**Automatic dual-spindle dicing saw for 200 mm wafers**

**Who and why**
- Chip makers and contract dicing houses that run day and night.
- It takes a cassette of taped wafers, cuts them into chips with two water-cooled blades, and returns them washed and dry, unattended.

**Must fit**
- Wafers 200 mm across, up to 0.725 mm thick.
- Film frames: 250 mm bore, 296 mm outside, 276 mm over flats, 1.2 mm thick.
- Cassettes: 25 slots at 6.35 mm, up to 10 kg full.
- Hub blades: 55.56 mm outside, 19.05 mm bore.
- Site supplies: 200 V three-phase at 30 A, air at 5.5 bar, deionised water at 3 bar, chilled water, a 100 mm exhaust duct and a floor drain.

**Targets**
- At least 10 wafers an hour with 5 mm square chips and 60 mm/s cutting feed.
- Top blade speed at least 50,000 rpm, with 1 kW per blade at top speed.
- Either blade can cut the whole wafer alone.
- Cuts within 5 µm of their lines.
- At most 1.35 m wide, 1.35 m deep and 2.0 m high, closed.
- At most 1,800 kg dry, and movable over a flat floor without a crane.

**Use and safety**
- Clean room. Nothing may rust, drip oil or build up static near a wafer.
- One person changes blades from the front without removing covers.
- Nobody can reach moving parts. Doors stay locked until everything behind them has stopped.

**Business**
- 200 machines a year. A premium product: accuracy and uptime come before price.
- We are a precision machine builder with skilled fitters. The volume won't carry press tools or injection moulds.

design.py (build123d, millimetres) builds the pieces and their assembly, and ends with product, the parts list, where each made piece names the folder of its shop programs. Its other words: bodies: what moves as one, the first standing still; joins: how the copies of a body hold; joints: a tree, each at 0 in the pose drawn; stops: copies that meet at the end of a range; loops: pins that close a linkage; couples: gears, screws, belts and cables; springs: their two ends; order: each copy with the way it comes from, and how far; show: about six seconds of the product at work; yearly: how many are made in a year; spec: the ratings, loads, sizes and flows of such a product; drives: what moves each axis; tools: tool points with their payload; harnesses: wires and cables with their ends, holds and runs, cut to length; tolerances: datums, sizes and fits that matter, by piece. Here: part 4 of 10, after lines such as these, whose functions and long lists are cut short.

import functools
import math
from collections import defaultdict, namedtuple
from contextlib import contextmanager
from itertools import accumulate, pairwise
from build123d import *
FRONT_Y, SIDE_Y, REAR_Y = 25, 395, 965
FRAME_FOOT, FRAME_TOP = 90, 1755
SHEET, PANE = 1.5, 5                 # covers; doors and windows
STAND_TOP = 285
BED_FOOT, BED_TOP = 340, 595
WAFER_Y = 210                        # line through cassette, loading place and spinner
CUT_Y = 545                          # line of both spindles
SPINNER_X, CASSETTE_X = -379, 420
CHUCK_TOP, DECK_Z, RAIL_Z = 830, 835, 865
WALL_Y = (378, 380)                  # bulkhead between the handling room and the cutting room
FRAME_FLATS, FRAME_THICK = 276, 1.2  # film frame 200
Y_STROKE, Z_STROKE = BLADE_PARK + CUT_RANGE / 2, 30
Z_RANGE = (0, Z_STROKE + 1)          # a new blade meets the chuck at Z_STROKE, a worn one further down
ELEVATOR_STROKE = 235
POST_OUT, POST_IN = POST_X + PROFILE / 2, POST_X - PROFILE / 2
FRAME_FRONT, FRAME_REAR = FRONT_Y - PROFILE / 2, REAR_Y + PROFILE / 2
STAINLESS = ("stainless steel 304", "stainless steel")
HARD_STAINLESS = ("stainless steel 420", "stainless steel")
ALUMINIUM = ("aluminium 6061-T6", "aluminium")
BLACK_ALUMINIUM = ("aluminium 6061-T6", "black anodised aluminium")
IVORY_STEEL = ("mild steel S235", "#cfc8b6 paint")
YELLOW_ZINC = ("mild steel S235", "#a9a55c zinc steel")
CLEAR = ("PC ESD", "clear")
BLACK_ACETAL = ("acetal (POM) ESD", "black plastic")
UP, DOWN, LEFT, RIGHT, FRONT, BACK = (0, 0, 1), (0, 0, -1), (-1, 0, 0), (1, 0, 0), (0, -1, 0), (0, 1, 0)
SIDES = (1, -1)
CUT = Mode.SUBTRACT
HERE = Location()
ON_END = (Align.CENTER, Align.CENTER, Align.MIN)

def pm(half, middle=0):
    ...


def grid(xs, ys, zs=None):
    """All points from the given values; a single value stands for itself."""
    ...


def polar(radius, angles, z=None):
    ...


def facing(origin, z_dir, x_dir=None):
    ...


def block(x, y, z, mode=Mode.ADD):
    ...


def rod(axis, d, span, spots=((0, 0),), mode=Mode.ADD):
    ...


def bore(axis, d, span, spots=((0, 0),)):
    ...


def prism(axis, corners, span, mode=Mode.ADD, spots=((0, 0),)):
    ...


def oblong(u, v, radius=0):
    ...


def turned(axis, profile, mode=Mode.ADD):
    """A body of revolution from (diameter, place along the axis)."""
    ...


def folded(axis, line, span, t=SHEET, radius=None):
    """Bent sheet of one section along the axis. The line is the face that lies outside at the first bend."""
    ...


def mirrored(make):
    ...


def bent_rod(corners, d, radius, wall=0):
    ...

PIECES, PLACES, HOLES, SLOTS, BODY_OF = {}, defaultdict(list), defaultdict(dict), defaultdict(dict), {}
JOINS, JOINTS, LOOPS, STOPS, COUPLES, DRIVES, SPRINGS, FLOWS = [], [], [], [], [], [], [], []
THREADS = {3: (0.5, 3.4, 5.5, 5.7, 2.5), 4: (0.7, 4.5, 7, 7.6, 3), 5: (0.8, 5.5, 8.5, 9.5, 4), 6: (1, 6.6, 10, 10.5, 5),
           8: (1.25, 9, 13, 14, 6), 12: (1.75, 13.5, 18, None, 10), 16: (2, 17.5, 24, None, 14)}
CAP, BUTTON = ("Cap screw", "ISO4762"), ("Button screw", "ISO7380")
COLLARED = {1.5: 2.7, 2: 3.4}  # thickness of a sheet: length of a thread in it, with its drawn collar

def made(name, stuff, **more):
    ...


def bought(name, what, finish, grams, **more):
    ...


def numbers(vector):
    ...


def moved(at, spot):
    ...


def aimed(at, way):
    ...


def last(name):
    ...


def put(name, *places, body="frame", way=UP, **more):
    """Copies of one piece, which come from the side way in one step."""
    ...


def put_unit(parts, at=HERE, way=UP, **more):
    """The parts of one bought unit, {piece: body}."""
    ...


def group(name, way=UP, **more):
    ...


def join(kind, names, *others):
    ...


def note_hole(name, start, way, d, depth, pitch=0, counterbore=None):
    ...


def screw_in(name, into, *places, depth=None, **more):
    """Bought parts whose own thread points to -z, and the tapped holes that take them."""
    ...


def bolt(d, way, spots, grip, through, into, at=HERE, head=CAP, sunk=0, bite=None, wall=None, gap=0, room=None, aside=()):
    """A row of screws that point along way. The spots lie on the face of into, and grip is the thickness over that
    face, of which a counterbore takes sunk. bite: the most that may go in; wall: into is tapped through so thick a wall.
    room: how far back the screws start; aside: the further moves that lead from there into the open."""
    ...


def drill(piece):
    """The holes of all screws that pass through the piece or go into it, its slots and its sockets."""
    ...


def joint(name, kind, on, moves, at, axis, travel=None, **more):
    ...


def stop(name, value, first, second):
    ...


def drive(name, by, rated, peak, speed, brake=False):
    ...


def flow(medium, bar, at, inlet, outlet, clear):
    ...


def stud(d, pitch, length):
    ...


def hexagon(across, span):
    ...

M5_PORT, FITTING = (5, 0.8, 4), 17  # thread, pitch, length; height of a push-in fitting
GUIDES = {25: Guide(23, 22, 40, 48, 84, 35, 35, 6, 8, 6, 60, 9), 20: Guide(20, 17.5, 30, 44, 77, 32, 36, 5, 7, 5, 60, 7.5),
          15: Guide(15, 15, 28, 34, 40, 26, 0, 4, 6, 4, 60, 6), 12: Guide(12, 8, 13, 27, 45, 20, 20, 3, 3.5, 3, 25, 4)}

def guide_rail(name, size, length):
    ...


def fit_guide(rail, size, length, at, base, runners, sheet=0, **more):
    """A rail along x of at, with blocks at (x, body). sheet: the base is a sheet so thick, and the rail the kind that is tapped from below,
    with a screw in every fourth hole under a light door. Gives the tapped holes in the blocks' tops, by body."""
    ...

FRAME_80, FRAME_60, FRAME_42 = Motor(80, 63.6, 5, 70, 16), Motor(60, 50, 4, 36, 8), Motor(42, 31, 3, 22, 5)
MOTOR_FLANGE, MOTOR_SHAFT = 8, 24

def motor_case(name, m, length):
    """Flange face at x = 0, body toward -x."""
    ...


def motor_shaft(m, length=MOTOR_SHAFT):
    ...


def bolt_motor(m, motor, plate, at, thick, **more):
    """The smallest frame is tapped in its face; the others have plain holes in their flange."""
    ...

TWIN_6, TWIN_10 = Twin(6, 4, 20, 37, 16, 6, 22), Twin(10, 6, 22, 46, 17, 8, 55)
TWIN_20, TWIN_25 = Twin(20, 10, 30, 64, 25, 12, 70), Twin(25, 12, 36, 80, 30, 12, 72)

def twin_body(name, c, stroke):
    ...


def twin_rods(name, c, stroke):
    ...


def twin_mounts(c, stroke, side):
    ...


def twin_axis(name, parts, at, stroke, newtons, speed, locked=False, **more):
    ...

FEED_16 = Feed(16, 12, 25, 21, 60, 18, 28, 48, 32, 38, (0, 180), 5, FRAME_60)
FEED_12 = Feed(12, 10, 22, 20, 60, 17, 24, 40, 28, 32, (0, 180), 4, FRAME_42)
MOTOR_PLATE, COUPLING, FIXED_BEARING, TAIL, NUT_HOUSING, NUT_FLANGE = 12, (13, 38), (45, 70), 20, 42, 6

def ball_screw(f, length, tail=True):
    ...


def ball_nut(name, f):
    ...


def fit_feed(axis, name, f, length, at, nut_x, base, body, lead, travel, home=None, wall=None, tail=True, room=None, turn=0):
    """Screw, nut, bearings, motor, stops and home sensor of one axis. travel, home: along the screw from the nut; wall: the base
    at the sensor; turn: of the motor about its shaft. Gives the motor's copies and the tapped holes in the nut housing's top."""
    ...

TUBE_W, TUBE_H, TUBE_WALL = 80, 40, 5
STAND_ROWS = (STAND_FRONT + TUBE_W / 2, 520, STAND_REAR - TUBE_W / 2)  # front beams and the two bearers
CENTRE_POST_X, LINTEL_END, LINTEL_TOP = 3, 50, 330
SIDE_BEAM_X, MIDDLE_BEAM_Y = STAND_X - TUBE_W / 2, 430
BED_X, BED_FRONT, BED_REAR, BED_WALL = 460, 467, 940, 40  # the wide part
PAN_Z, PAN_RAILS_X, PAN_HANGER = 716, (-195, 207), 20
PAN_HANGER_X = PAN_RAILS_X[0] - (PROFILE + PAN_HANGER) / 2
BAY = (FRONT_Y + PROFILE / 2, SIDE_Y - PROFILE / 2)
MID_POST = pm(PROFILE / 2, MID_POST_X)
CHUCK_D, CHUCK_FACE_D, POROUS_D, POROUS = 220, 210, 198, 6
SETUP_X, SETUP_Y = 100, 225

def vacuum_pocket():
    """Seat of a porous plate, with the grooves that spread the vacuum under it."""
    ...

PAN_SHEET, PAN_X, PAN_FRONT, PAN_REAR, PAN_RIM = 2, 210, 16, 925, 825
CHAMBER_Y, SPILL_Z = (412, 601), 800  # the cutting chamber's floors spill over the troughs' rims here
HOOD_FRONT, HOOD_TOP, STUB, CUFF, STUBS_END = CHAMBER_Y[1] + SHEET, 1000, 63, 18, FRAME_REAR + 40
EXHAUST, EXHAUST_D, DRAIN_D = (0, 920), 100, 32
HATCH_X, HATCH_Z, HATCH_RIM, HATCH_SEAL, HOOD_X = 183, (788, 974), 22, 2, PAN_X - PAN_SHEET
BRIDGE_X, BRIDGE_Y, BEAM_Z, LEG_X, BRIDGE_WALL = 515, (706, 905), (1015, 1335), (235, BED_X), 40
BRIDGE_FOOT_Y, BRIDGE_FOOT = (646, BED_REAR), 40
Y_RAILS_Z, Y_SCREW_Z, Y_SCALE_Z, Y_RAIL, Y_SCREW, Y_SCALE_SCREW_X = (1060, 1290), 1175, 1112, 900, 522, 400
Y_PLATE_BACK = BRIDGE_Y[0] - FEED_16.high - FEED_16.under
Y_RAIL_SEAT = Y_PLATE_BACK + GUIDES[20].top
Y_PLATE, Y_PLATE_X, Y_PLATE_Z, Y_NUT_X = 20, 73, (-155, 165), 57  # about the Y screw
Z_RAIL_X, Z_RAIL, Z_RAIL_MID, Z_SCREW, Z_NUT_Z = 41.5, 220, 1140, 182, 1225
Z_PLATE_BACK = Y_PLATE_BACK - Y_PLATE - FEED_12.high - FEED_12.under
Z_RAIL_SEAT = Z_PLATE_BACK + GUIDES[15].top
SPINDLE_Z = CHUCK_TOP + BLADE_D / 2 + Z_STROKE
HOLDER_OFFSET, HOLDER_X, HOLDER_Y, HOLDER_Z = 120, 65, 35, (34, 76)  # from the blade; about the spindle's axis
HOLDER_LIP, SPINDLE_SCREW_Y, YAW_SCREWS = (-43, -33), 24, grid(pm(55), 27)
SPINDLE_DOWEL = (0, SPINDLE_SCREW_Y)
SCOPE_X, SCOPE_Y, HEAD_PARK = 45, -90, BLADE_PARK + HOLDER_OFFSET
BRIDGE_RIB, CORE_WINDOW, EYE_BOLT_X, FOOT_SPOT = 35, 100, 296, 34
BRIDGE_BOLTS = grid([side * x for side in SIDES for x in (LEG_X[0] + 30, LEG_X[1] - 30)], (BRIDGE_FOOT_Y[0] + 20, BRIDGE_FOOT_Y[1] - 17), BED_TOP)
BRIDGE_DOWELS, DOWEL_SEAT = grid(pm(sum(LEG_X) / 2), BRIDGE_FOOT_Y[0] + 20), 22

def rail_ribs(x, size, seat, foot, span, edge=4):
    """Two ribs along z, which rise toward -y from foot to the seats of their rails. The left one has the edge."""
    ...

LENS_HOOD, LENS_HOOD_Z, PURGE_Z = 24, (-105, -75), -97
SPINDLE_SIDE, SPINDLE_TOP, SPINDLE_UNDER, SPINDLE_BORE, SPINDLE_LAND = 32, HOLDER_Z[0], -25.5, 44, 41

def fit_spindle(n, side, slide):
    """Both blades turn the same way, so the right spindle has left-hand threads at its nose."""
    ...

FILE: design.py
def fit_bridge():
    bridge, = put("Bridge", travel=1200)
    for spot in BRIDGE_DOWELS:  # reamed together once the bridge stands square to the X rails
        note_hole(last("Bed"), (*spot, BED_TOP), DOWN, 12, DOWEL_SEAT + 2)
        note_hole(bridge, (*spot, BED_TOP), UP, 12, BRIDGE_FOOT)
    join("press", put("Dowel pin 12x40", *[Pos(*spot, BED_TOP - DOWEL_SEAT) for spot in BRIDGE_DOWELS], travel=800), "Bed")
    for x in pm(EYE_BOLT_X):
        note_hole(bridge, (x, sum(BRIDGE_Y) / 2, BEAM_Z[1]), DOWN, 20, 42, 2.5, (42, 4))  # for eye bolts
    bolt(16, DOWN, BRIDGE_BOLTS, BRIDGE_FOOT, "Bridge", "Bed", room=780)
    park, tops, seats = HEAD_PARK, defaultdict(list), []
    for z in Y_RAILS_Z:
        runners = [(park, "y1 carriage"), (-park, "y2 carriage")]
        for body, spots in fit_guide("Y rail", 20, Y_RAIL, facing((0, Y_RAIL_SEAT, z), FRONT, RIGHT), "Bridge", runners).items():
            tops[body] += spots
    put("Y scale", Pos(0, BRIDGE_Y[0], Y_SCALE_Z), way=FRONT)
    bolt(4, BACK, grid((0, *pm(Y_SCALE_SCREW_X)), BRIDGE_Y[0], Y_SCALE_Z), 12, "Y scale", "Bridge", sunk=4.5)
    for n, side in enumerate(SIDES, 1):
        x, carriage, slide, inward = side * park, f"y{n} carriage", f"z{n} slide", (-side, 0, 0)
        at = facing((side * (BRIDGE_X + MOTOR_PLATE), BRIDGE_Y[0] - FEED_16.high, Y_SCREW_Z), FRONT, inward)
        motor, nut = fit_feed(f"y{n} axis", "Y", FEED_16, Y_SCREW, at, BRIDGE_X + MOTOR_PLATE - park - Y_NUT_X, "Bridge", carriage, 5,
                              (0, Y_STROKE), home=10, wall=BRIDGE_WALL)
        with group(carriage, FRONT):
            plate, = put("Y carriage", Pos(x, Y_PLATE_BACK, Y_SCREW_Z), body=carriage)
            put("Y scale head", Pos(x, BRIDGE_Y[0], Y_SCALE_Z), body=carriage, way=BACK)
            bolt(4, BACK, grid(pm(12, x), Y_PLATE_BACK, Y_SCALE_Z), Y_PLATE, plate, "Y scale head", sunk=9)
        bolt(5, BACK, tops[carriage], Y_PLATE, plate, "Guide block 20", sunk=6, bite=7)
        bolt(5, BACK, nut, Y_PLATE, plate, "Nut housing 16", sunk=6, bite=7)
        if side > 0:
            screw_in("Carriage buffer", plate, facing((x - Y_PLATE_X, Y_PLATE_BACK - Y_PLATE / 2, Y_SCREW_Z + 60), inward))
        joint(f"y{n} axis", "slide", "frame", carriage, (x, Y_PLATE_BACK, Y_SCREW_Z), inward, (0, Y_STROKE))
        drive(f"y{n} axis", motor, 900, 900, 160)

        blocks = []
        for rail_x in pm(Z_RAIL_X, x):
            blocks += fit_guide("Z rail", 15, Z_RAIL, facing((rail_x, Z_RAIL_SEAT, Z_RAIL_MID), FRONT, UP), plate, [(-25, slide), (85, slide)])[slide]
        top = Y_SCREW_Z + Y_PLATE_Z[1] + MOTOR_PLATE
        at = facing((x, Y_PLATE_BACK - Y_PLATE - FEED_12.high, top), FRONT, DOWN)
        motor, nut = fit_feed(f"z{n} axis", "Z", FEED_12, Z_SCREW, at, top - Z_NUT_Z, plate, slide, 2, Z_RANGE, home=-15, wall=Y_PLATE, tail=False,
                              turn=90 - 90 * side)
        joint(f"z{n} axis", "slide", carriage, slide, (x, Z_PLATE_BACK, Z_NUT_Z), DOWN, Z_RANGE)
        drive(f"z{n} axis", motor, 700, 700, 50, brake=True)
        seats.append((n, side, blocks, nut))
    fit_chamber()
    for seat in seats:
        fit_head(*seat)
    fit_chamber_roof()

def fit_head(n, side, blocks, nut):
    """Slide, holder, spindle and microscope are put together on the bench."""
    head, slide, thick = Pos(side * HEAD_PARK, CUT_Y, SPINDLE_Z), f"z{n} slide", Z_PLATE_BACK - CUT_Y - HOLDER_Y
    with group(f"head {n}", path=[(0, -8, 0), (-side * 50, 0, 0), (0, 0, 700)]):
        put("Z slide", head, body=slide)
        holder, = put("Spindle holder", head, body=slide, way=FRONT)
        bolt(6, BACK, grid(pm(24), HOLDER_Y, (HOLDER_Z[0] + 9, HOLDER_Z[1] - 9)), HOLDER_Y - HOLDER_LIP[0], holder, "Z slide", head, sunk=44, wall=thick)
        dowel_at = head * Pos(*SPINDLE_DOWEL, SPINDLE_TOP)
        with group(f"spindle {n}", DOWN):
            fit_spindle(n, side, slide)
            note_hole(last("Spindle housing"), dowel_at.position, DOWN, 8, 8)
            join("press", put("Dowel pin 8x12", dowel_at * Pos(0, 0, -7), body=slide), "Spindle housing")
        note_hole(holder, dowel_at.position, UP, 8, 8)
        bolt(6, DOWN, grid(pm(SCOPE_X), pm(SPINDLE_SCREW_Y), SPINDLE_TOP), HOLDER_Z[1] - SPINDLE_TOP, holder, last("Spindle housing"), head, sunk=7)
        for x, z in YAW_SCREWS:
            note_hole(holder, moved(head, (x, HOLDER_LIP[0], z)), BACK, 4, HOLDER_LIP[1] - HOLDER_LIP[0], THREADS[4][0])
        put("Set screw M4x16", *[head * facing((x, -SPINDLE_SIDE - 16, z), FRONT) for x, z in YAW_SCREWS], body=slide, way=FRONT, travel=20)
        at = head * Pos(-side * SCOPE_X, SCOPE_Y, HOLDER_Z[1] + 10)
        put("Microscope bracket", at, body=slide)
        bolt(4, DOWN, grid(pm(12), -SCOPE_Y - 24, -10), 10, "Microscope bracket", holder, at)
        scope, = put("Microscope", at, body=slide, travel=110)
        bolt(3, DOWN, grid(0, pm(20), 0), 5, scope, "Microscope bracket", at)
        at *= Rot(0, 0, 90 - 90 * side)
        join("glue", put("Lens hood", at, body=slide, way=DOWN), scope)
        screw_in("Fitting M5 6", "Lens hood", at * facing((LENS_HOOD, 0, PURGE_Z), RIGHT))
    bolt(4, BACK, blocks, thick, "Z slide", "Guide block 15", sunk=8, bite=6)
    bolt(5, BACK, nut, thick, "Z slide", "Nut housing 12", sunk=8, bite=7)


# ---------------------------------------------------------------- cutting chamber
# A welded stainless box round both heads. It stands in the pan, its floors fall toward the troughs, and its back opens into the mist hood.
# A tray on each Y carriage and three bellows roof it over
CHAMBER_X, CHAMBER_TOP, MOUTH_X, MOUTH_Y, TAIL_X, TAIL_Y = 497, 1058, 206, 400, 543, 499  # the parked spindles' tails lie in two pockets
FLOOR_X, FLOOR_FALL, FLOOR_LIP, WALL_TOP, TAIL_TOP = PAN_X - PAN_SHEET, 3.5, 20, CHAMBER_TOP - SHEET, 1088  # the fall in degrees
HEAD_ROOF_X, HEAD_ROOF_Y, HEAD_ROOF_Z, HOSE_WINDOW = Y_PLATE_X + SHEET, (404, 608), (1061, 1088), ((-68, -18), (528, 590))
ROOF_BELLOWS_Z = (CHAMBER_TOP + 0.3, HEAD_ROOF_Z[1] - 2)


def floor_z(x):
    """The top of the chamber's floor."""
    return SPILL_Z + 3 + (x - FLOOR_X) * math.tan(math.radians(FLOOR_FALL))


@made("Right chamber floor", STAINLESS)
def make_right_chamber_floor():
    lip, end, (front, rear) = FLOOR_X - SHEET, TAIL_X + SHEET, CHAMBER_Y
    with BuildPart() as floor:
        folded("y", [(lip, SPILL_Z - FLOOR_LIP), (lip, floor_z(lip)), (end, floor_z(end))], (front + 0.5, rear))
        prism("z", oblong((CHAMBER_X + SHEET, end + 10), (front - 10, TAIL_Y - SHEET), SHEET), (SPILL_Z, CHAMBER_TOP), CUT)
        drill("Right chamber floor")
    return floor.part


@made("Left chamber floor", STAINLESS)
def make_left_chamber_floor():
    return mirrored(make_right_chamber_floor)


@made("Right chamber wall", STAINLESS)
def make_right_chamber_wall():
    """Its return flange, close behind the splash door, drips into the pan."""
    front, rear, end = CHAMBER_Y[0] + 0.5 + SHEET, CHAMBER_Y[1], TAIL_X + 10
    with BuildPart() as wall:
        folded("z", [(MOUTH_X, MOUTH_Y + 4), (MOUTH_X, front), (CHAMBER_X, front), (CHAMBER_X, TAIL_Y), (TAIL_X, TAIL_Y), (TAIL_X, rear)], (SPILL_Z, TAIL_TOP))
        block((0, end), (MOUTH_Y, front + 4), (WALL_TOP, TAIL_TOP), CUT)
        block((CHAMBER_X + 10, end), (rear - 2, rear), (TAIL_TOP - 2, TAIL_TOP), CUT)  # clears the bend of the pocket's lid
        prism("y", [(FLOOR_X, SPILL_Z), (end, SPILL_Z), (end, floor_z(end)), (FLOOR_X, floor_z(FLOOR_X))], (MOUTH_Y, rear), CUT)
        block((0, MOUTH_X + 5), (MOUTH_Y, front), (SPILL_Z, SPLASH_Z[0] - 3), CUT)
    return wall.part


@made("Left chamber wall", STAINLESS)
def make_left_chamber_wall():
    return mirrored(make_right_chamber_wall)


@made("Chamber back", STAINLESS)
def make_chamber_back():
    """Its two ears are bent forward as the lids of the pockets."""
    end, lid = TAIL_X + SHEET, TAIL_TOP + SHEET
    half = [(HOOD_X - 6, HOOD_TOP - 6, 4), (HOOD_X - 6, PAN_RIM + 0.5), (PAN_X, PAN_RIM + 0.5), (PAN_X, floor_z(PAN_X) - SHEET), (end, floor_z(end) - SHEET),
            (end, CHAMBER_TOP)]
    with BuildPart() as back:
        prism("y", half + [(-x, *rest) for x, *rest in half[::-1]], (CHAMBER_Y[1], HOOD_FRONT))
        for side in SIDES:
            folded("x", [(HOOD_FRONT, CHAMBER_TOP), (HOOD_FRONT, lid), (TAIL_Y - SHEET, lid)], (side * CHAMBER_X, side * end))
    return back.part


@made("Chamber lintel", STAINLESS)
def make_chamber_lintel():
    with BuildPart() as angle:
        folded("x", [(MOUTH_Y, CHAMBER_TOP - 20), (MOUTH_Y, CHAMBER_TOP), (MOUTH_Y + 19, CHAMBER_TOP)], pm(CHAMBER_X))
    return angle.part


@made("Right head roof", STAINLESS)
def make_right_head_roof():
    """About its carriage's middle. The Z slide, the microscope and the hoses go up and down through it."""
    (front, rear), (foot, top) = HEAD_ROOF_Y, HEAD_ROOF_Z
    with BuildPart() as roof:
        folded("y", [(-HEAD_ROOF_X, top), (-HEAD_ROOF_X, foot), (HEAD_ROOF_X, foot), (HEAD_ROOF_X, top)], (front, Y_PLATE_BACK - 2))
        block(pm(HEAD_ROOF_X), (rear, Y_PLATE_BACK), (foot, foot + 4), CUT)
        for window in ((pm(HOLDER_X + 1.5), (CUT_Y + HOLDER_Y - 1.5, Y_PLATE_BACK)), HOSE_WINDOW, (pm(16, -SCOPE_X), pm(16, CUT_Y + SCOPE_Y))):
            prism("z", oblong(*window, 2), (foot, foot + SHEET), CUT)
        drill("Right head roof")
    return roof.part


@made("Left head roof", STAINLESS)
def make_left_head_roof():
    return mirrored(make_right_head_roof)


def roof_bellows(length, folds):
    """A flat pleated cover along x, between two end plates."""
    pitch, (foot, top), across = (length - 4) / (2 * folds), ROOF_BELLOWS_Z, pm((HEAD_ROOF_Y[1] - HEAD_ROOF_Y[0]) / 2)
    ridge = [(2 + k * pitch, foot + 3 if k % 2 else top) for k in range(2 * folds + 1)]
    with BuildPart() as cover:
        prism("y", ridge + [(x, z - 3) for x, z in ridge[::-1]], across)
        for span in ((0, 2), (length - 2, length)):
            block(span, across, ROOF_BELLOWS_Z)
    return cover.part


@bought("End roof bellows", "flat bellows 204 wide, 10 folds, polyurethane, with self-adhesive hook-and-loop ends", "#23263a rubber", 70, material="rubber PU")
def make_end_roof_bellows():
    return roof_bellows(CHAMBER_X - HEAD_PARK - HEAD_ROOF_X, 10)


@bought("Middle roof bellows", "flat bellows 204 wide, 14 folds, polyurethane, with self-adhesive hook-and-loop ends", "#23263a rubber", 90, material="rubber PU")
def make_middle_roof_bellows():
    return roof_bellows(2 * (HEAD_PARK - HEAD_ROOF_X), 14)


def fit_chamber():
    with group("chamber", path=[(0, 0, 30), (0, -30, 0), (0, 0, 700)]):  # TIG welded, and sealed to the mist hood
        back, = put("Chamber back")
        floors, walls = [], []
        for hand in ("Right", "Left"):
            floors += put(f"{hand} chamber floor", way=FRONT)
            walls += put(f"{hand} chamber wall", way=FRONT)
            join("weld", floors[-1], back)
            join("weld", walls[-1], floors[-1], back)
        join("weld", put("Chamber lintel"), *walls)
    for side, floor, trough in zip(SIDES, floors, ("Right trough", "Left trough")):
        bolt(4, (side, 0, 0), grid(side * FLOOR_X, (CHAMBER_Y[0] + 75, CHAMBER_Y[1] - 20), SPILL_Z - FLOOR_LIP / 2), SHEET, floor, trough,
             bite=4.5, wall=COLLARED[PAN_SHEET], aside=[(-side * 10, 0, 0), (0, 0, 700)])


def fit_chamber_roof():
    middle, level = sum(HEAD_ROOF_Y) / 2, sum(ROOF_BELLOWS_Z) / 2

    def bellows(name, first, second):
        """first, second: the body and the x of each end."""
        cover, = put(name, Pos(first[1], middle, 0) * Rot(0, 0, 180 * (first[1] > 0)), body=first[0], path=[(0, -20, 0), (0, 0, 400)])
        start, end = ([body, [x, middle, level]] for body, x in (first, second))
        SPRINGS.append({"copy": cover, "from": start, "to": end})

    for n, (side, hand) in enumerate(zip(SIDES, ("Right", "Left")), 1):
        x = side * HEAD_PARK
        roof, = put(f"{hand} head roof", Pos(x, 0, 0), body=f"y{n} carriage", path=[(0, 0, 30), (0, -300, 0)])
        for edge in SIDES:
            bolt(4, (-edge, 0, 0), grid(x + edge * Y_PLATE_X, Y_PLATE_BACK - Y_PLATE / 2, (HEAD_ROOF_Z[0] + 10, HEAD_ROOF_Z[1] - 6)), SHEET, roof,
                 f"Y carriage-{n}", head=BUTTON, aside=[(edge * 20, 0, 0), (0, -30, 0), (0, 0, 400)])
        bellows("End roof bellows", ("frame", side * CHAMBER_X), (BODY_OF[roof], x + side * HEAD_ROOF_X))
    bellows("Middle roof bellows", ("y1 carriage", HEAD_PARK - HEAD_ROOF_X), ("y2 carriage", HEAD_ROOF_X - HEAD_PARK))


# ---------------------------------------------------------------- cassette elevator
# Origin of column, carriage and arm: under the stage's middle line
COLUMN, COLUMN_X, COLUMN_Z, LIFT_RAIL_X, LIFT_RAIL, LIFT_SCREW = 20, 73, (402, 800), 55, 360, 400
LIFT_CARRIAGE, LIFT_CARRIAGE_Z, LIFT_ARM = 15, (437, 583), 12
LIFT_BACK = -COLUMN - FEED_16.high - FEED_16.under
STAGE_X, STAGE_Y, STAGE_TOP, STAGE, SKIRT = 150, 150, 623, 10, 42
CASSETTE_GUIDE, CASSETTE_GUIDE_Y = 140, 105
ELEVATOR = Pos(CASSETTE_X, BED_FRONT, 0)


@made("Elevator column", ALUMINIUM)
def make_elevator_column():
    with BuildPart() as column:
        block(pm(COLUMN_X), (-COLUMN, 0), COLUMN_Z)
        rail_ribs(LIFT_RAIL_X, 20, LIFT_BACK + GUIDES[20].top, -COLUMN, (COLUMN_Z[1] - LIFT_RAIL - 10, COLUMN_Z[1]))
        drill("Elevator column")
    return column.part


@bought("Elevator rail", "profile rail guide size 20", "steel", 880)
def make_elevator_rail():
    return guide_rail("Elevator rail", 20, LIFT_RAIL)


@bought("Elevator ball screw", "rolled ball screw 16 x 5", "steel", 540)
def make_elevator_ball_screw():
    return ball_screw(FEED_16, LIFT_SCREW)


@bought("Elevator ball nut", "rolled ball screw 16 x 5", "steel", 170)
def make_elevator_ball_nut():
    return ball_nut("Elevator ball nut", FEED_16)


@bought("Elevator motor", "stepper motor 60, 0.8 N m 24 V 40 W, with encoder and spring brake 0.8 N m", "black paint", 1100)
def make_elevator_motor():
    return motor_case("Elevator motor", FRAME_60, 95)


@bought("Elevator motor shaft", "stepper motor 60, 0.8 N m 24 V 40 W, with encoder and spring brake 0.8 N m", "steel", 30)
def make_elevator_motor_shaft():
    return motor_shaft(FRAME_60)


@made("Elevator carriage", ALUMINIUM)
def make_elevator_carriage():
    with BuildPart() as plate:
        prism("y", oblong(pm(LIFT_RAIL_X + 25), LIFT_CARRIAGE_Z, 5), (LIFT_BACK - LIFT_CARRIAGE, LIFT_BACK))
        drill("Elevator carriage")
    return plate.part


@made("Elevator arm", ALUMINIUM)
def make_elevator_arm():
    root, top, middle = LIFT_BACK - LIFT_CARRIAGE, STAGE_TOP - STAGE, WAFER_Y - BED_FRONT
    with BuildPart() as arm:
        prism("x", [(root, LIFT_CARRIAGE_Z[0] + 53), (root, top), (middle - 110, top), (middle - 110, top - 25),
                    (root - 40, LIFT_CARRIAGE_Z[0] + 53)], pm(LIFT_ARM / 2))
        for d, y in ((70, root - 55), (50, root - 130), (30, root - 190)):
            bore("x", d, pm(LIFT_ARM / 2), [(y, top - 22 - d / 2)])
        drill("Elevator arm")
    return arm.part


@made("Cassette stage", ALUMINIUM)
def make_cassette_stage():
    with BuildPart() as plate:
        prism("z", oblong(pm(STAGE_X), pm(STAGE_Y), 3), (-STAGE, 0))
        drill("Cassette stage")
    return plate.part


def round_the_stage(off):
    side, front = STAGE_X + off, -STAGE_Y - off
    return [(-side, STAGE_Y), (-side, front), (side, front), (side, STAGE_Y)]


@made("Stage skirt", STAINLESS)
def make_stage_skirt():
    with BuildPart() as skirt:
        folded("z", round_the_stage(SHEET), (-SKIRT, 0))
        drill("Stage skirt")
    return skirt.part


@made("Cassette guide", BLACK_ACETAL)
def make_cassette_guide():
    with BuildPart() as guide:
        block(pm(CASSETTE_GUIDE / 2), pm(8), (0, 8))  # enters the window in the cassette's base
        chamfer(guide.faces().sort_by(Axis.Z)[-1].edges(), 3)
        drill("Cassette guide")
    return guide.part


def fit_elevator():
    put("Elevator column", ELEVATOR, way=FRONT)
    bolt(8, BACK, grid((-33, 0), 0, (480, 555)), COLUMN, "Elevator column", "Bed", ELEVATOR, sunk=9)
    rail_z, middle, tops = COLUMN_Z[1] - 5 - LIFT_RAIL / 2, sum(LIFT_CARRIAGE_Z) / 2, []
    for x in pm(LIFT_RAIL_X):
        at = ELEVATOR * facing((x, LIFT_BACK + GUIDES[20].top, rail_z), FRONT, UP)
        tops += fit_guide("Elevator rail", 20, LIFT_RAIL, at, "Elevator column", [(middle - rail_z, "elevator")])["elevator"]
    foot = COLUMN_Z[0] - MOTOR_PLATE
    at = ELEVATOR * facing((0, -COLUMN - FEED_16.high, foot), FRONT, UP)
    motor, nut = fit_feed("elevator", "Elevator", FEED_16, LIFT_SCREW, at, middle - foot, "Elevator column", "elevator", 5,
                          (0, ELEVATOR_STROKE), home=ELEVATOR_STROKE, wall=COLUMN, room=115)
    with group("elevator carriage", FRONT):
        put("Elevator carriage", ELEVATOR, body="elevator")
        put("Elevator arm", ELEVATOR, body="elevator", way=FRONT)
        bolt(6, FRONT, grid(0, LIFT_BACK - LIFT_CARRIAGE, (middle - 5, middle + 30, middle + 62)), LIFT_CARRIAGE, "Elevator carriage", "Elevator arm",
             ELEVATOR, sunk=7)
    bolt(5, BACK, tops, LIFT_CARRIAGE, "Elevator carriage", "Guide block 20", sunk=5.5, bite=7)
    bolt(5, BACK, nut, LIFT_CARRIAGE, "Elevator carriage", "Nut housing 16", sunk=5.5, bite=7)
    joint("elevator", "slide", "frame", "elevator", (CASSETTE_X, BED_FRONT + LIFT_BACK, middle), UP, (0, ELEVATOR_STROKE))
    drive("elevator", motor, 900, 900, 100, brake=True)


def fit_stage():
    stage = Pos(CASSETTE_X, WAFER_Y, STAGE_TOP)
    put("Cassette stage", stage, body="elevator")
    bolt(6, DOWN, grid(0, (-95, 15, 125), -STAGE), STAGE, "Cassette stage", "Elevator arm", stage, sunk=6, bite=16)
    put("Stage skirt", stage, body="elevator", way=FRONT)
    for side, way in ((1, LEFT), (-1, RIGHT)):
        bolt(3, way, grid(side * STAGE_X, pm(110), -STAGE / 2), SHEET, "Stage skirt", "Cassette stage", stage, BUTTON, bite=7)
    put("Cassette guide", *[stage * Pos(0, y, 0) for y in pm(CASSETTE_GUIDE_Y)], body="elevator")
    bolt(4, DOWN, grid(pm(CASSETTE_GUIDE / 2 - 20), pm(CASSETTE_GUIDE_Y), 0), 8, "Cassette guide", "Cassette stage", stage, sunk=4.5, bite=9, wall=STAGE)


# ---------------------------------------------------------------- spinner
SPINNER = Pos(SPINNER_X, WAFER_Y, 0)
SPINNER_PLATE, BOWL_D, BOWL_Z, BOWL_FLOOR = 20, 335, 660, 6
SPINNER_PLATE_TOP = LINTEL_TOP + SPINNER_PLATE
SPINNER_STROKE, SPINNER_TOP, SPINNER_MOTOR_Z, SPINNER_MOTOR, LIFT_PLATE = 80, 765, 550, 125, 10
# A ball bush right under the table carries the spindle, and solid legs the bowl: the first resonance is near 88 Hz, the top speed 50 Hz.
SPINNER_LEGS, LEG_R, LEG_BAR, PEDESTAL_D, SPINNER_BORE = (225, 20, 120), 145, (25, 50), 40, 10
STANDPIPE_D, STANDPIPE_BORE, SPINNER_JOURNAL, BALL_BUSH_D, BALL_BUSH = 56, 37, 30, 45, (8, 80)
# The bush alone guides the spindle. A bellows coupling takes up what the motor is out of line, and carries the vacuum across.
SPINNER_SHAFT, SPINDLE_STUB, BELLOWS_COUPLING, BELLOWS_COUPLING_D, COUPLING_HUB = 16, (30, 42), (4, 42), 32, 12  # over the motor's flange
SPINNER_PILOT, TABLE_SCREWS, STANDPIPE_SPIGOT, ROD_LOCK_D, ROD_LOCK = 10, polar(11, (45, 225)), 46, 22, 12
BRACKET_WALL, BRACKET_FOOT, BUSH_THREAD = 25, 12, (10, 1, BOWL_FLOOR)
PIPE_D, PIPE_WALL, WASH_BEND = 6, 1, 12
SPINNER_CYLINDER, NOZZLE_R, NOZZLE_ANGLE, NOZZLE_Z = (92, -92), 159, 165, 800
NOZZLE_SPOT, BOWL_DRAIN, BOWL_VENT, VENT_RISE = polar(NOZZLE_R, [NOZZLE_ANGLE])[0], polar(120, [55]), polar(120, [85]), 35
NOZZLE_MOTOR_Z, NOZZLE_HUB, NOZZLE_INLETS_Z = BOWL_Z - 64, (10, 58), (46, 32)  # water, air
TAPE_DROP, PENDULUM, PENDULUM_SWING, GROOVED_PIN = 0.5, (144, -6.5), 30, 24  # the frame lies so far under the wafer's tape


@made("Spinner plate", YELLOW_ZINC)
def make_spinner_plate():
    with BuildPart() as plate:
        prism("z", oblong(pm(160), pm(160), 12), (-SPINNER_PLATE, 0))
        drill("Spinner plate")
    return plate.part


@made("Spinner pedestal", IVORY_STEEL)
def make_spinner_pedestal():
    with BuildPart() as boss:
        rod("z", PEDESTAL_D, (0, LINTEL_TOP - STAND_TOP))
        drill("Spinner pedestal")
    return boss.part


@made("Spinner leg", YELLOW_ZINC)
def make_spinner_leg():
    with BuildPart() as leg:
        block(*(pm(size / 2) for size in LEG_BAR), (0, BOWL_Z - SPINNER_PLATE_TOP))
        drill("Spinner leg")
    return leg.part


@made("Cylinder bracket", BLACK_ALUMINIUM)
def make_cylinder_bracket():
    with BuildPart() as bracket:
        prism("x", [(0, 0), (55, 0), (55, BRACKET_FOOT), (BRACKET_WALL, BRACKET_FOOT, 11), (BRACKET_WALL, 190), (0, 190)], pm(30))
        drill("Cylinder bracket")
    return bracket.part


LIFT_CYLINDER = "twin-rod air cylinder bore 25 stroke 80 with spring-applied rod lock 500 N and reed switches"


@bought("Spinner cylinder", LIFT_CYLINDER, "black anodised aluminium", 950)
def make_spinner_cylinder():
    """Air on either port frees the lock; vented, it holds the table where it stands."""
    c = TWIN_25
    with BuildPart() as barrel:
        add(twin_body("Spinner cylinder", c, SPINNER_STROKE))
        rod("y", ROD_LOCK_D, (-c.thick / 2 - ROD_LOCK, -c.thick / 2), grid(pm(c.apart / 2), c.plate + 0.2 * c.dead))
    return barrel.part


@bought("Spinner cylinder rods", LIFT_CYLINDER, "stainless steel", 330)
def make_spinner_cylinder_rods():
    return twin_rods("Spinner cylinder rods", TWIN_25, SPINNER_STROKE)


@made("Spinner lift plate", ALUMINIUM)
def make_spinner_lift_plate():
    with BuildPart() as plate:
        prism("z", oblong((-46, round(math.hypot(*SPINNER_CYLINDER)) + 15), pm(46), 5), (0, LIFT_PLATE))
        bore("z", FRAME_80.pilot, (0, LIFT_PLATE))
        drill("Spinner lift plate")
    return plate.part


@bought("Spinner motor", "hollow-shaft AC servo motor 400 W 200 V 1.3 N m 3000 rpm with encoder", "black paint", 2100)
def make_spinner_motor():
    with BuildPart() as case:
        add(motor_case("Spinner motor", FRAME_80, SPINNER_MOTOR))
        bore("x", FRAME_80.shaft + 0.06, (-SPINNER_MOTOR, 0))
    return case.part


@bought("Spinner motor shaft", "hollow-shaft AC servo motor 400 W 200 V 1.3 N m 3000 rpm with encoder", "steel", 260)
def make_spinner_motor_shaft():
    with BuildPart() as shaft:
        add(motor_shaft(FRAME_80, SPINNER_SHAFT))
        rod("x", FRAME_80.shaft, (-SPINNER_MOTOR - 2, 0))
        bore("x", 3.5, (-SPINNER_MOTOR, SPINNER_SHAFT))
        drill("Spinner motor shaft")
    return shaft.part


@bought("Rotary elbow", "high-speed rotary push-in elbow M5 for tube 4, on ball bearings", "nickel", 9)
def make_rotary_elbow():
    with BuildPart() as elbow:
        turned("z", [(0, 23), (12, 23), (12, 4.5), (5.06, 4.5), (5.06, 7.97), (8.06, 7.97), (8.06, 12.03), (3, 12.03), (3, 19), (0, 19)])
        rod("x", 9, (4, 20), [(0, 17)])
        bore("x", 4, (0, 20), [(0, 17)])
    return elbow.part


@bought("Rotary elbow stud", "high-speed rotary push-in elbow M5 for tube 4, on ball bearings", "nickel", 3, threads=stud(*M5_PORT))
def make_rotary_elbow_stud():
    with BuildPart() as spigot:
        turned("z", [(2.5, -4), (5, -4), (5, 0), (9, 0), (9, 4), (5, 4), (5, 8), (8, 8), (8, 12), (2.5, 12)])
    return spigot.part


@bought("Spinner coupling", "clamp-type metal bellows coupling 16 x 16, 4.5 N m, welded tight, takes 0.25 mm and 2 degrees out of line", "stainless steel", 75)
def make_spinner_coupling():
    foot, top = BELLOWS_COUPLING[0] + COUPLING_HUB, BELLOWS_COUPLING[1] - COUPLING_HUB
    folds = [(BELLOWS_COUPLING_D - (2 if k % 2 else 7), foot + k * (top - foot) / 8) for k in range(9)]
    with BuildPart() as hub:
        turned("z", [(0, BELLOWS_COUPLING[0]), *grid(BELLOWS_COUPLING_D, (BELLOWS_COUPLING[0], foot)), *folds,
                     *grid(BELLOWS_COUPLING_D, (top, BELLOWS_COUPLING[1])), (0, BELLOWS_COUPLING[1])])
        bore("z", FRAME_80.shaft, BELLOWS_COUPLING)
    return hub.part


@made("Spinner spindle", HARD_STAINLESS)
def make_spinner_spindle():
    top, pilot, d, end, (foot, neck) = SPINNER_TOP - 16 - SPINNER_MOTOR_Z, SPINNER_PILOT - 0.03, SPINNER_JOURNAL, FRAME_80.shaft, SPINDLE_STUB
    with BuildPart() as shaft:
        turned("z", [(SPINNER_BORE, foot), (end - 1, foot), (end, foot + 0.5), (end, neck), (d - 2, neck), (d, neck + 1), (d, top - 1), (d - 1, top),
                     (pilot, top), (pilot, top + 3.5), (pilot - 1, top + 4), (5, top + 4), (5, top - 38), (SPINNER_BORE, top - 39.5)])
        drill("Spinner spindle")
    return shaft.part


@made("Bowl floor", STAINLESS)
def make_bowl_floor():
    span = (0, BOWL_FLOOR)
    with BuildPart() as floor:
        rod("z", BOWL_D, span)
        bore("z", STANDPIPE_SPIGOT, span)
        bore("z", DRAIN_D - 2 * SHEET, span, BOWL_DRAIN)
        bore("z", DRAIN_D + 0.2, span, BOWL_VENT)
        drill("Bowl floor")
    return floor.part


@made("Bowl wall", STAINLESS)
def make_bowl_wall():
    span = (0, DECK_Z - BOWL_Z - BOWL_FLOOR)
    with BuildPart() as wall:
        rod("z", BOWL_D, span)
        bore("z", BOWL_D - 2 * SHEET, span)
    return wall.part


@made("Bowl standpipe", STAINLESS)
def make_bowl_standpipe():
    """Holds the ball bush above the water."""
    seat, top = BALL_BUSH
    with BuildPart() as housing:
        turned("z", [(STANDPIPE_BORE, -4), *grid(STANDPIPE_SPIGOT - 0.2, (-4, 0)), (STANDPIPE_D, 0), (STANDPIPE_D, top - 3), (STANDPIPE_D - 6, top),
                     (BALL_BUSH_D + 1, top), (BALL_BUSH_D, top - 1), (BALL_BUSH_D, seat), (STANDPIPE_BORE, seat)])
    return housing.part


@bought("Ball bush", "stroke ball bush 30 x 45 x 72 for turning and sliding, greased, with a lip seal at each end", "steel", 420, material="steel 100Cr6")
def make_ball_bush():
    with BuildPart() as bush:
        rod("z", BALL_BUSH_D, BALL_BUSH)
        bore("z", SPINNER_JOURNAL + 0.03, BALL_BUSH)
    return bush.part


@made("Spinner table", ALUMINIUM)
def make_spinner_table():
    """Wafer chuck 200, with four arms for the flats of the film frame."""
    reach = PENDULUM[0] + 6
    with BuildPart() as table:
        rod("z", CHUCK_FACE_D, (-16, 0))
        with BuildSketch(Plane.XY.offset(-16)):
            for angle in (0, 90):
                RectangleRounded(2 * reach, 24, 3, rotation=angle)
            with PolarLocations(reach, 4):
                RectangleRounded(28, 11, 3, mode=CUT)
        extrude(amount=16 - TAPE_DROP)
        bore("y", 3, pm(12), grid(pm(PENDULUM[0]), PENDULUM[1]))
        bore("x", 3, pm(12), grid(pm(PENDULUM[0]), PENDULUM[1]))
        bore("z", SPINNER_PILOT, (-16, 0))
        vacuum_pocket()
        drill("Spinner table")
    return table.part


@made("Pendulum clamp", STAINLESS)
def make_pendulum_clamp():
    """Hangs clear of the frame; when the table spins, its tail flies out and its hook comes down on the frame."""
    with BuildPart() as weight:
        prism("y", [(-4, -11), (-1, -18), (1, -18), (4, -11), (4, 11, 2), (-3.5, 11), (-4.5, 10), (-4.5, 9.5), (-2.5, 9.5, 1.4), (-2.5, 4.5, 3), (-4, 2)], pm(5))
        bore("y", 3.1, pm(5))
    return weight.part


@bought("Grooved pin", "grooved pin 3 x 24 with three grooves at one end, stainless", "stainless steel", 1.3, material="stainless steel 303")
def make_grooved_pin():
    with BuildPart() as pin:
        rod("z", 3, (0, GROOVED_PIN))
        rod("z", 3.08, (0, 6))  # over the grooves' raised edges
    return pin.part


@made("Nozzle motor bracket", STAINLESS)
def make_nozzle_motor_bracket():
    high = BOWL_Z - NOZZLE_MOTOR_Z
    with BuildPart() as bracket:
        folded("y", [(22, 0), (-30, 0), (-30, high - 2), (-52, high - 2)], pm(22), 2)
        bore("z", FRAME_42.pilot + 0.2, (0, 2))
        drill("Nozzle motor bracket")
    return bracket.part


@bought("Nozzle motor", "stepper motor 42, 0.25 N m 24 V 12 W, with encoder", "black paint", 330)
def make_nozzle_motor():
    return motor_case("Nozzle motor", FRAME_42, 50)


@bought("Nozzle motor shaft", "stepper motor 42, 0.25 N m 24 V 12 W, with encoder", "steel", 14)
def make_nozzle_motor_shaft():
    return motor_shaft(FRAME_42)


@made("Nozzle hub", STAINLESS)
def make_nozzle_hub():
    """On the motor's shaft. Water and air come in at its side: together they wash as a mist, and air alone dries."""
    foot, top = NOZZLE_HUB
    with BuildPart() as hub:
        prism("z", oblong(pm(9), pm(9), 5), NOZZLE_HUB)
        bore("z", FRAME_42.shaft, (foot, MOTOR_SHAFT + 1))
        bore("z", 6.1, (top - 6, top))
        bore("z", 4, (min(NOZZLE_INLETS_Z) - 3.5, top))
        bore("y", 3, (-9, 0), grid(0, NOZZLE_INLETS_Z))
        drill("Nozzle hub")
    return hub.part


@bought("Nozzle bush", "screw-in bush M10 x 1 for a shaft 6, with a lip seal, PTFE", "white plastic", 3, threads=stud(*BUSH_THREAD))
def make_nozzle_bush():
    """Screwed in from below; its nose holds the seal above the water."""
    with BuildPart() as bush:
        rod("z", BUSH_THREAD[0], (-BOWL_FLOOR, 0))
        rod("z", BUSH_THREAD[0] - 1.2, (-BOWL_FLOOR - 8, 0))
        hexagon(12, (0, 4.5))
        bore("z", PIPE_D + 0.1, (-BOWL_FLOOR - 8, 4.5))
    return bush.part


def wash_path():
    """Rises from its motor and follows the bowl's wall, so that the table can pass it."""
    high = NOZZLE_Z - NOZZLE_MOTOR_Z
    arm = [(x - NOZZLE_R, y, high) for x, y in polar(NOZZLE_R, (0, -20, -40, -60))]
    return [(0, 0, NOZZLE_HUB[1] - 6), *arm, (*arm[-1][:2], high - 24)]


@made("Wash nozzle", STAINLESS)
def make_wash_nozzle():
    with BuildPart() as tube:
        bent_rod(wash_path(), PIPE_D, WASH_BEND, PIPE_WALL)
    return tube.part


def fit_spinner():
    plate_at, floor_at = SPINNER * Pos(0, 0, SPINNER_PLATE_TOP), SPINNER * Pos(0, 0, BOWL_Z)
    pedestal = (-SIDE_BEAM_X - 14, WAFER_Y + 142)
    join("weld", put("Spinner pedestal", Pos(*pedestal, STAND_TOP)), "Stand tie-1")
    with group("spinner stool"):  # MAG welded, then plated
        put("Spinner plate", plate_at)
        join("weld", put("Spinner leg", *[plate_at * Rot(0, 0, angle) * Pos(LEG_R, 0, 0) for angle in SPINNER_LEGS]), "Spinner plate")
    bolt(5, DOWN, grid((SPINNER_X - 50, SPINNER_X + 10), STAND_ROWS[0] - 15, LINTEL_TOP), SPINNER_PLATE, "Spinner plate", "Stand lintel", bite=6, wall=TUBE_WALL)
    bolt(8, DOWN, [(*pedestal, LINTEL_TOP)], SPINNER_PLATE, "Spinner plate", "Spinner pedestal", bite=20)

    reach = round(math.hypot(*SPINNER_CYLINDER))
    lift_at = SPINNER * Pos(0, 0, SPINNER_MOTOR_Z) * Rot(0, 0, -45)
    cylinder_at = lift_at * facing((reach, 0, 0), DOWN, FRONT)
    bracket_at = lift_at * Pos(reach - TWIN_25.thick / 2, 0, SPINNER_PLATE_TOP - SPINNER_MOTOR_Z) * Rot(0, 0, 90)
    put("Cylinder bracket", bracket_at)
    bolt(6, DOWN, grid(pm(20), 45, 0), BRACKET_FOOT, "Cylinder bracket", "Spinner plate", bracket_at, bite=8, wall=SPINNER_PLATE)
    cylinder = put_unit({"Spinner cylinder": "frame", "Spinner cylinder rods": "spinner lift"}, cylinder_at)
    bolt(6, BACK, twin_mounts(TWIN_25, SPINNER_STROKE, 1), TWIN_25.thick, cylinder[0], "Cylinder bracket", cylinder_at)
    twin_axis("spinner lift", cylinder, cylinder_at, SPINNER_STROKE, 490, 100, locked=True)
    motor_at = lift_at * facing((0, 0, 0), RIGHT, UP)
    with group("spinner drive"):
        put("Spinner lift plate", lift_at, body="spinner lift")
        motor = put_unit({"Spinner motor": "spinner lift", "Spinner motor shaft": "spinner"}, motor_at, DOWN)
        bolt_motor(FRAME_80, motor[0], "Spinner lift plate", motor_at, LIFT_PLATE)
        union_at = SPINNER * facing((0, 0, SPINNER_MOTOR_Z - SPINNER_MOTOR - 2), DOWN, LEFT)
        note_hole(motor[1], union_at.position, UP, 5, 7, THREADS[5][0])
        put_unit({"Rotary elbow": "spinner lift", "Rotary elbow stud": "spinner"}, union_at, DOWN)
        join("clamp", put("Spinner coupling", lift_at, body="spinner"), motor[1])  # with sealant in both hubs
    bolt(6, DOWN, grid(reach, pm(31), 0), LIFT_PLATE, "Spinner lift plate", cylinder[1], lift_at, bite=10, wall=TWIN_25.plate)
    joint("spinner", "hinge", "spinner lift", "spinner", (SPINNER_X, WAFER_Y, SPINNER_TOP), UP)
    drive("spinner", motor, 1.3, 3.8, 18000)

    nozzle_at = SPINNER * Pos(*NOZZLE_SPOT, NOZZLE_MOTOR_Z) * Rot(0, 0, NOZZLE_ANGLE)
    motor_at, hub_at = nozzle_at * facing((0, 0, 0), RIGHT, UP), nozzle_at * Rot(0, 0, 45)
    with group("bowl", travel=120):
        put("Bowl floor", floor_at)
        for piece in ("Bowl standpipe", "Bowl wall"):
            join("weld", put(piece, floor_at * Pos(0, 0, BOWL_FLOOR)), "Bowl floor")
        join("weld", put("Nozzle motor bracket", nozzle_at, way=DOWN), "Bowl floor")
        for spots, rise in ((BOWL_DRAIN, 0), (BOWL_VENT, VENT_RISE)):  # the second stands above the water and draws the mist down
            at = floor_at * Pos(*spots[0], rise) * Rot(-90, 0, 0)
            join("weld", put("Drain stub", at, way=DOWN), "Bowl floor")
            join("clamp", put("Hose cuff", at, way=DOWN), "Drain stub")
        join("press", put("Ball bush", floor_at * Pos(0, 0, BOWL_FLOOR), travel=200), "Bowl standpipe")
        screw_in("Nozzle bush", "Bowl floor", floor_at * facing((*NOZZLE_SPOT, 0), DOWN), depth=BOWL_FLOOR, travel=90)
        with group("nozzle drive", DOWN):
            motor = put_unit({"Nozzle motor": "frame", "Nozzle motor shaft": "wash nozzle"}, motor_at)
            hub, = put("Nozzle hub", hub_at, body="wash nozzle")
        bolt_motor(FRAME_42, motor[0], "Nozzle motor bracket", motor_at, 2)
        note_hole(hub, moved(hub_at, (9, 0, 17)), aimed(hub_at, LEFT), 4, 9, THREADS[4][0])
        put("Button screw M4x8", hub_at * facing((8 + FRAME_42.shaft / 2, 0, 17), RIGHT), body="wash nozzle", way=aimed(hub_at, RIGHT), travel=10)  # pinches the shaft
        screw_in("Fitting M5 6", hub, *[hub_at * facing((0, -9, z), FRONT) for z in NOZZLE_INLETS_Z], depth=6.5)
        join("glue", put("Wash nozzle", nozzle_at, body="wash nozzle", travel=220), hub)
    bolt(8, DOWN, polar(LEG_R, SPINNER_LEGS, 0), BOWL_FLOOR, "Bowl floor", "Spinner leg", floor_at, bite=19)  # once a mandrel has centred the bush on the motor
    for medium, bar, z in zip(("water", "air"), (3, 5), NOZZLE_INLETS_Z):
        flow(medium, bar, HERE, moved(hub_at, (0, -17, z)), moved(nozzle_at * Pos(0, 0, 2), wash_path()[-1]), 2.5)
    joint("wash nozzle", "hinge", "frame", "wash nozzle", numbers(nozzle_at.position), DOWN, (0, 60))
    drive("wash nozzle", motor, 0.25, 0.25, 90)

    table_at = SPINNER * Pos(0, 0, SPINNER_TOP)
    with group("spinner table", travel=280):  # lapped and balanced with its spindle, and changed with it
        put("Spinner spindle", lift_at, body="spinner")
        put("Spinner table", table_at, body="spinner")
        bolt(4, DOWN, [(*spot, -16) for spot in TABLE_SCREWS], 16, "Spinner table", "Spinner spindle", table_at, sunk=11)
        join("glue", put("Porous plate", table_at, body="spinner"), "Spinner table")
        for k in range(4):
            at, name = table_at * Rot(0, 0, 90 * k) * Pos(PENDULUM[0], 0, PENDULUM[1]), f"pendulum {k + 1}"
            put("Pendulum clamp", at, body=name)
            join("press", put("Grooved pin", at * facing((0, -GROOVED_PIN / 2, 0), BACK), body="spinner", way=aimed(at, FRONT)), "Spinner table")
            joint(name, "hinge", "spinner", name, numbers(at.position), aimed(at, FRONT), (0, PENDULUM_SWING), holds_by="load")
            stop(name, PENDULUM_SWING, "Pendulum clamp", "Spinner table")
    join("clamp", "Spinner coupling", "Spinner spindle")


# ---------------------------------------------------------------- bulkhead, splash doors, decks and centring rails
WALL_X, WALL_FOOT, OPENING_X, OPENING_TOP = POST_IN - 1, 480, 240, 1065
SPLASH_W, SPLASH_Z, SPLASH_RAIL_Z, SPLASH_TRAVEL, SPLASH_BLOCK_X, PULL = 250, (878, 1108), 1090, 195, 125.5, (18, 912)
SPLASH_RAIL, PULL_SCREW, PULL_FOOT = 260, 18, 2.5

RAIL_STOP = (SPLASH_TRAVEL + GUIDES[12].block_l + THREADS[4][2]) / 2  # a stop screw at each end of the rail
LOCK, LOCK_DEPTH, LOCK_Z, LOCK_BOLT_Y, LOCK_SCREWS_Z = 16, 28, (-20, 70), 9, (-13, 40)  # the guard locks of all four doors
SPLASH_LOCK_Z, SPLASH_EYE_X = 1135, 10
CURTAIN_PIPES, CURTAIN_BLOCK, CURTAIN_JETS = [(391, 857), (404, 862)], 12, range(-140, 141, 20)  # air in front, water behind
# Two jets of each pipe lean back, into the slots of the blade height sensors at the loading place; the air pipe is turned further
SENSOR_JET, CURTAIN_TURNS = 44, (14, 0)
DECK, DECK_X, DECK_WING, DECK_SLOT_X, DECK_OPENING_D = 3, 195, ((175, 93), (106, 152)), (PAN_X + MID_POST[0]) / 2, 306
CENTRING_X, CENTRING_CYLINDER_X, CENTRING_LEDGE, CENTRING_STROKE = (-180, 250), 226, 126, 16
RAIL_SCREWS, RAIL_HOLES, RAIL_NOTCH, FRAME_STOP, RAIL_SCREW_Y = (-140, 0, 140), (-153, 78), (-53, -29), -166, 6.3  # about the rail's middle
CENTRING_MID, CARRIER_TOP = sum(CENTRING_X) / 2, RAIL_Z - 5
CARRIER_END, SLIDE_STRIP = -210, (DECK_Z + SHEET, DECK_Z + DECK)  # the far end of each carrier stands on this strip


@made("Bulkhead", STAINLESS)
def make_bulkhead():
    slot, slot_top, sill = pm(LIFT_ARM / 2 + 2, CASSETTE_X), STAGE_TOP + ELEVATOR_STROKE - 4, DECK_Z + DECK
    with BuildPart() as wall:
        prism("y", [(-WALL_X, DECK_Z), (-OPENING_X, DECK_Z), (-OPENING_X, OPENING_TOP, 4), (OPENING_X, OPENING_TOP, 4), (OPENING_X, sill),
                    (MID_POST[0] + 1, sill), (MID_POST[0] + 1, WALL_FOOT), (slot[0], WALL_FOOT), (slot[0], slot_top, 4), (slot[1], slot_top, 4),
                    (slot[1], WALL_FOOT), (WALL_X, WALL_FOOT), (WALL_X, FRAME_TOP), (-WALL_X, FRAME_TOP)], (0, WALL_Y[1] - WALL_Y[0]))
        drill("Bulkhead")
    return wall.part


@bought("Splash door rail", "miniature profile rail guide size 12", "stainless steel", 155)
def make_splash_door_rail():
    return guide_rail("Splash door rail", 12, SPLASH_RAIL)


@made("Splash door", CLEAR)
def make_splash_door():
    with BuildPart() as door:
        prism("y", oblong(pm(SPLASH_W / 2), [z - SPLASH_RAIL_Z for z in SPLASH_Z], 3), pm(PANE / 2))
        bore("y", 3, pm(PANE / 2), grid(PULL[0] - SPLASH_BLOCK_X, pm(PULL_SCREW, PULL[1] - SPLASH_RAIL_Z)))  # M3
        bore("y", THREADS[3][1], pm(PANE / 2), grid(pm(GUIDES[12].along / 2), pm(GUIDES[12].across / 2)))
    return door.part


@bought("Splash door tongue", "coded angle tongue of a guard lock, for either hand", "stainless steel", 35)
def make_splash_door_tongue():
    back, top, g = GUIDES[12].top + PANE + 2, SPLASH_LOCK_Z - SPLASH_RAIL_Z + 1, GUIDES[12]
    with BuildPart() as tongue:
        folded("x", [(back, g.across / 2 - 6), (back, top), (1, top)], pm(SPLASH_EYE_X + 7), 2)
        bore("z", 7, (top - 2, top), grid(pm(SPLASH_EYE_X), LOCK / 2))
        drill("Splash door tongue")
    return tongue.part


@made("Ring pull", STAINLESS)
def make_ring_pull():
    wide, middle = pm(4), (0, 15)
    with BuildPart() as ring:
        with BuildSketch(Plane.YZ) as side:
            with Locations(middle):
                Circle(14.5)
            Rectangle(2 * PULL_SCREW + 8, PULL_FOOT, align=(Align.CENTER, Align.MIN))
            fillet([v for v in side.vertices() if abs(v.Y - PULL_FOOT) < 0.01 and abs(v.X) < PULL_SCREW], 2.2)
        extrude(amount=wide[1], both=True)
        bore("x", 17, wide, [middle])
        chamfer([edge for edge in ring.edges().filter_by(GeomType.CIRCLE) if edge.is_closed], 2.5)
        drill("Ring pull")
    return ring.part


def curtain_block(name, side):
    with BuildPart() as post:
        prism("x", oblong((384, 411), (PAN_RIM - 18, 870), 2), pm(CURTAIN_BLOCK / 2))
        bore("x", 6.1, (0, CURTAIN_BLOCK * side), CURTAIN_PIPES)
        drill(name)
    return post.part


@made("Curtain inlet block", STAINLESS)
def make_curtain_inlet_block():
    return curtain_block("Curtain inlet block", 1)


@made("Curtain end block", STAINLESS)
def make_curtain_end_block():
    return curtain_block("Curtain end block", -1)


@made("Curtain pipe", STAINLESS)
def make_curtain_pipe():
    span = pm(PAN_X - PAN_SHEET - CURTAIN_BLOCK / 2)
    with BuildPart() as pipe:
        rod("x", PIPE_D, span)
        bore("x", PIPE_D - 2 * PIPE_WALL, span)
        bore("z", 1, (-3, 0), grid([x for x in CURTAIN_JETS if abs(x) != SETUP_X], 0))
        with Locations(*[Pos(x, 0, 0) * Rot(SENSOR_JET - 180, 0, 0) for x in pm(SETUP_X)]):
            Cylinder(0.5, PIPE_D, align=ON_END, mode=CUT)
    return pipe.part


def deck_edge(side):
    """The side toward the chuck, with the wing that follows the clamps' circle."""
    (corner, front), (x, y) = DECK_WING
    return [(side * DECK_X, BAY[0] + 2), (side * DECK_X, WAFER_Y + front, 4), (side * corner, WAFER_Y + front, 12), (side * x, WAFER_Y + y, 3),
            (side * x, WALL_Y[0] - 0.5)]


@made("Spinner deck", STAINLESS)
def make_spinner_deck():
    with BuildPart() as deck:
        prism("z", [*deck_edge(-1), (-POST_OUT, WALL_Y[0] - 0.5), (-POST_OUT, BAY[0] + 1), (-WALL_X, BAY[0] + 1), (-WALL_X, FRAME_FRONT + 4),
                    (-DECK_X, FRAME_FRONT + 4)], (0, SHEET))
        prism("z", oblong(pm(PAN_HANGER / 2 + 1, PAN_HANGER_X), (0, FRONT_Y + PAN_HANGER / 2 + 1), 1), (0, SHEET), CUT)
        with BuildSketch(Plane(SPINNER)):  # just passes the frame and the table's arms; the rest overhangs the bowl
            Circle(DECK_OPENING_D / 2)
            Rectangle(DECK_OPENING_D, FRAME_FLATS + 6, mode=Mode.INTERSECT)
            RectangleRounded(30, DECK_OPENING_D, 3)
        extrude(amount=SHEET, mode=CUT)
        drill("Spinner deck")
    return deck.part


@made("Centring deck", STAINLESS)
def make_centring_deck():
    with BuildPart() as deck:
        prism("z", [*deck_edge(1), (MID_POST[1], WALL_Y[0] - 0.5), (MID_POST[1], BAY[0] + 2)], (0, DECK))
        prism("z", oblong(pm(5, DECK_SLOT_X), pm(28, WAFER_Y), 4), (0, DECK), CUT)  # for the cylinders' tubes
        drill("Centring deck")
    return deck.part


@bought("Centring cylinder", "twin-rod air cylinder bore 10 stroke 16 with reed switches", "aluminium", 130)
def make_centring_cylinder():
    return twin_body("Centring cylinder", TWIN_10, CENTRING_STROKE)


@bought("Centring cylinder rods", "twin-rod air cylinder bore 10 stroke 16 with reed switches", "stainless steel", 45)
def make_centring_cylinder_rods():
    return twin_rods("Centring cylinder rods", TWIN_10, CENTRING_STROKE)
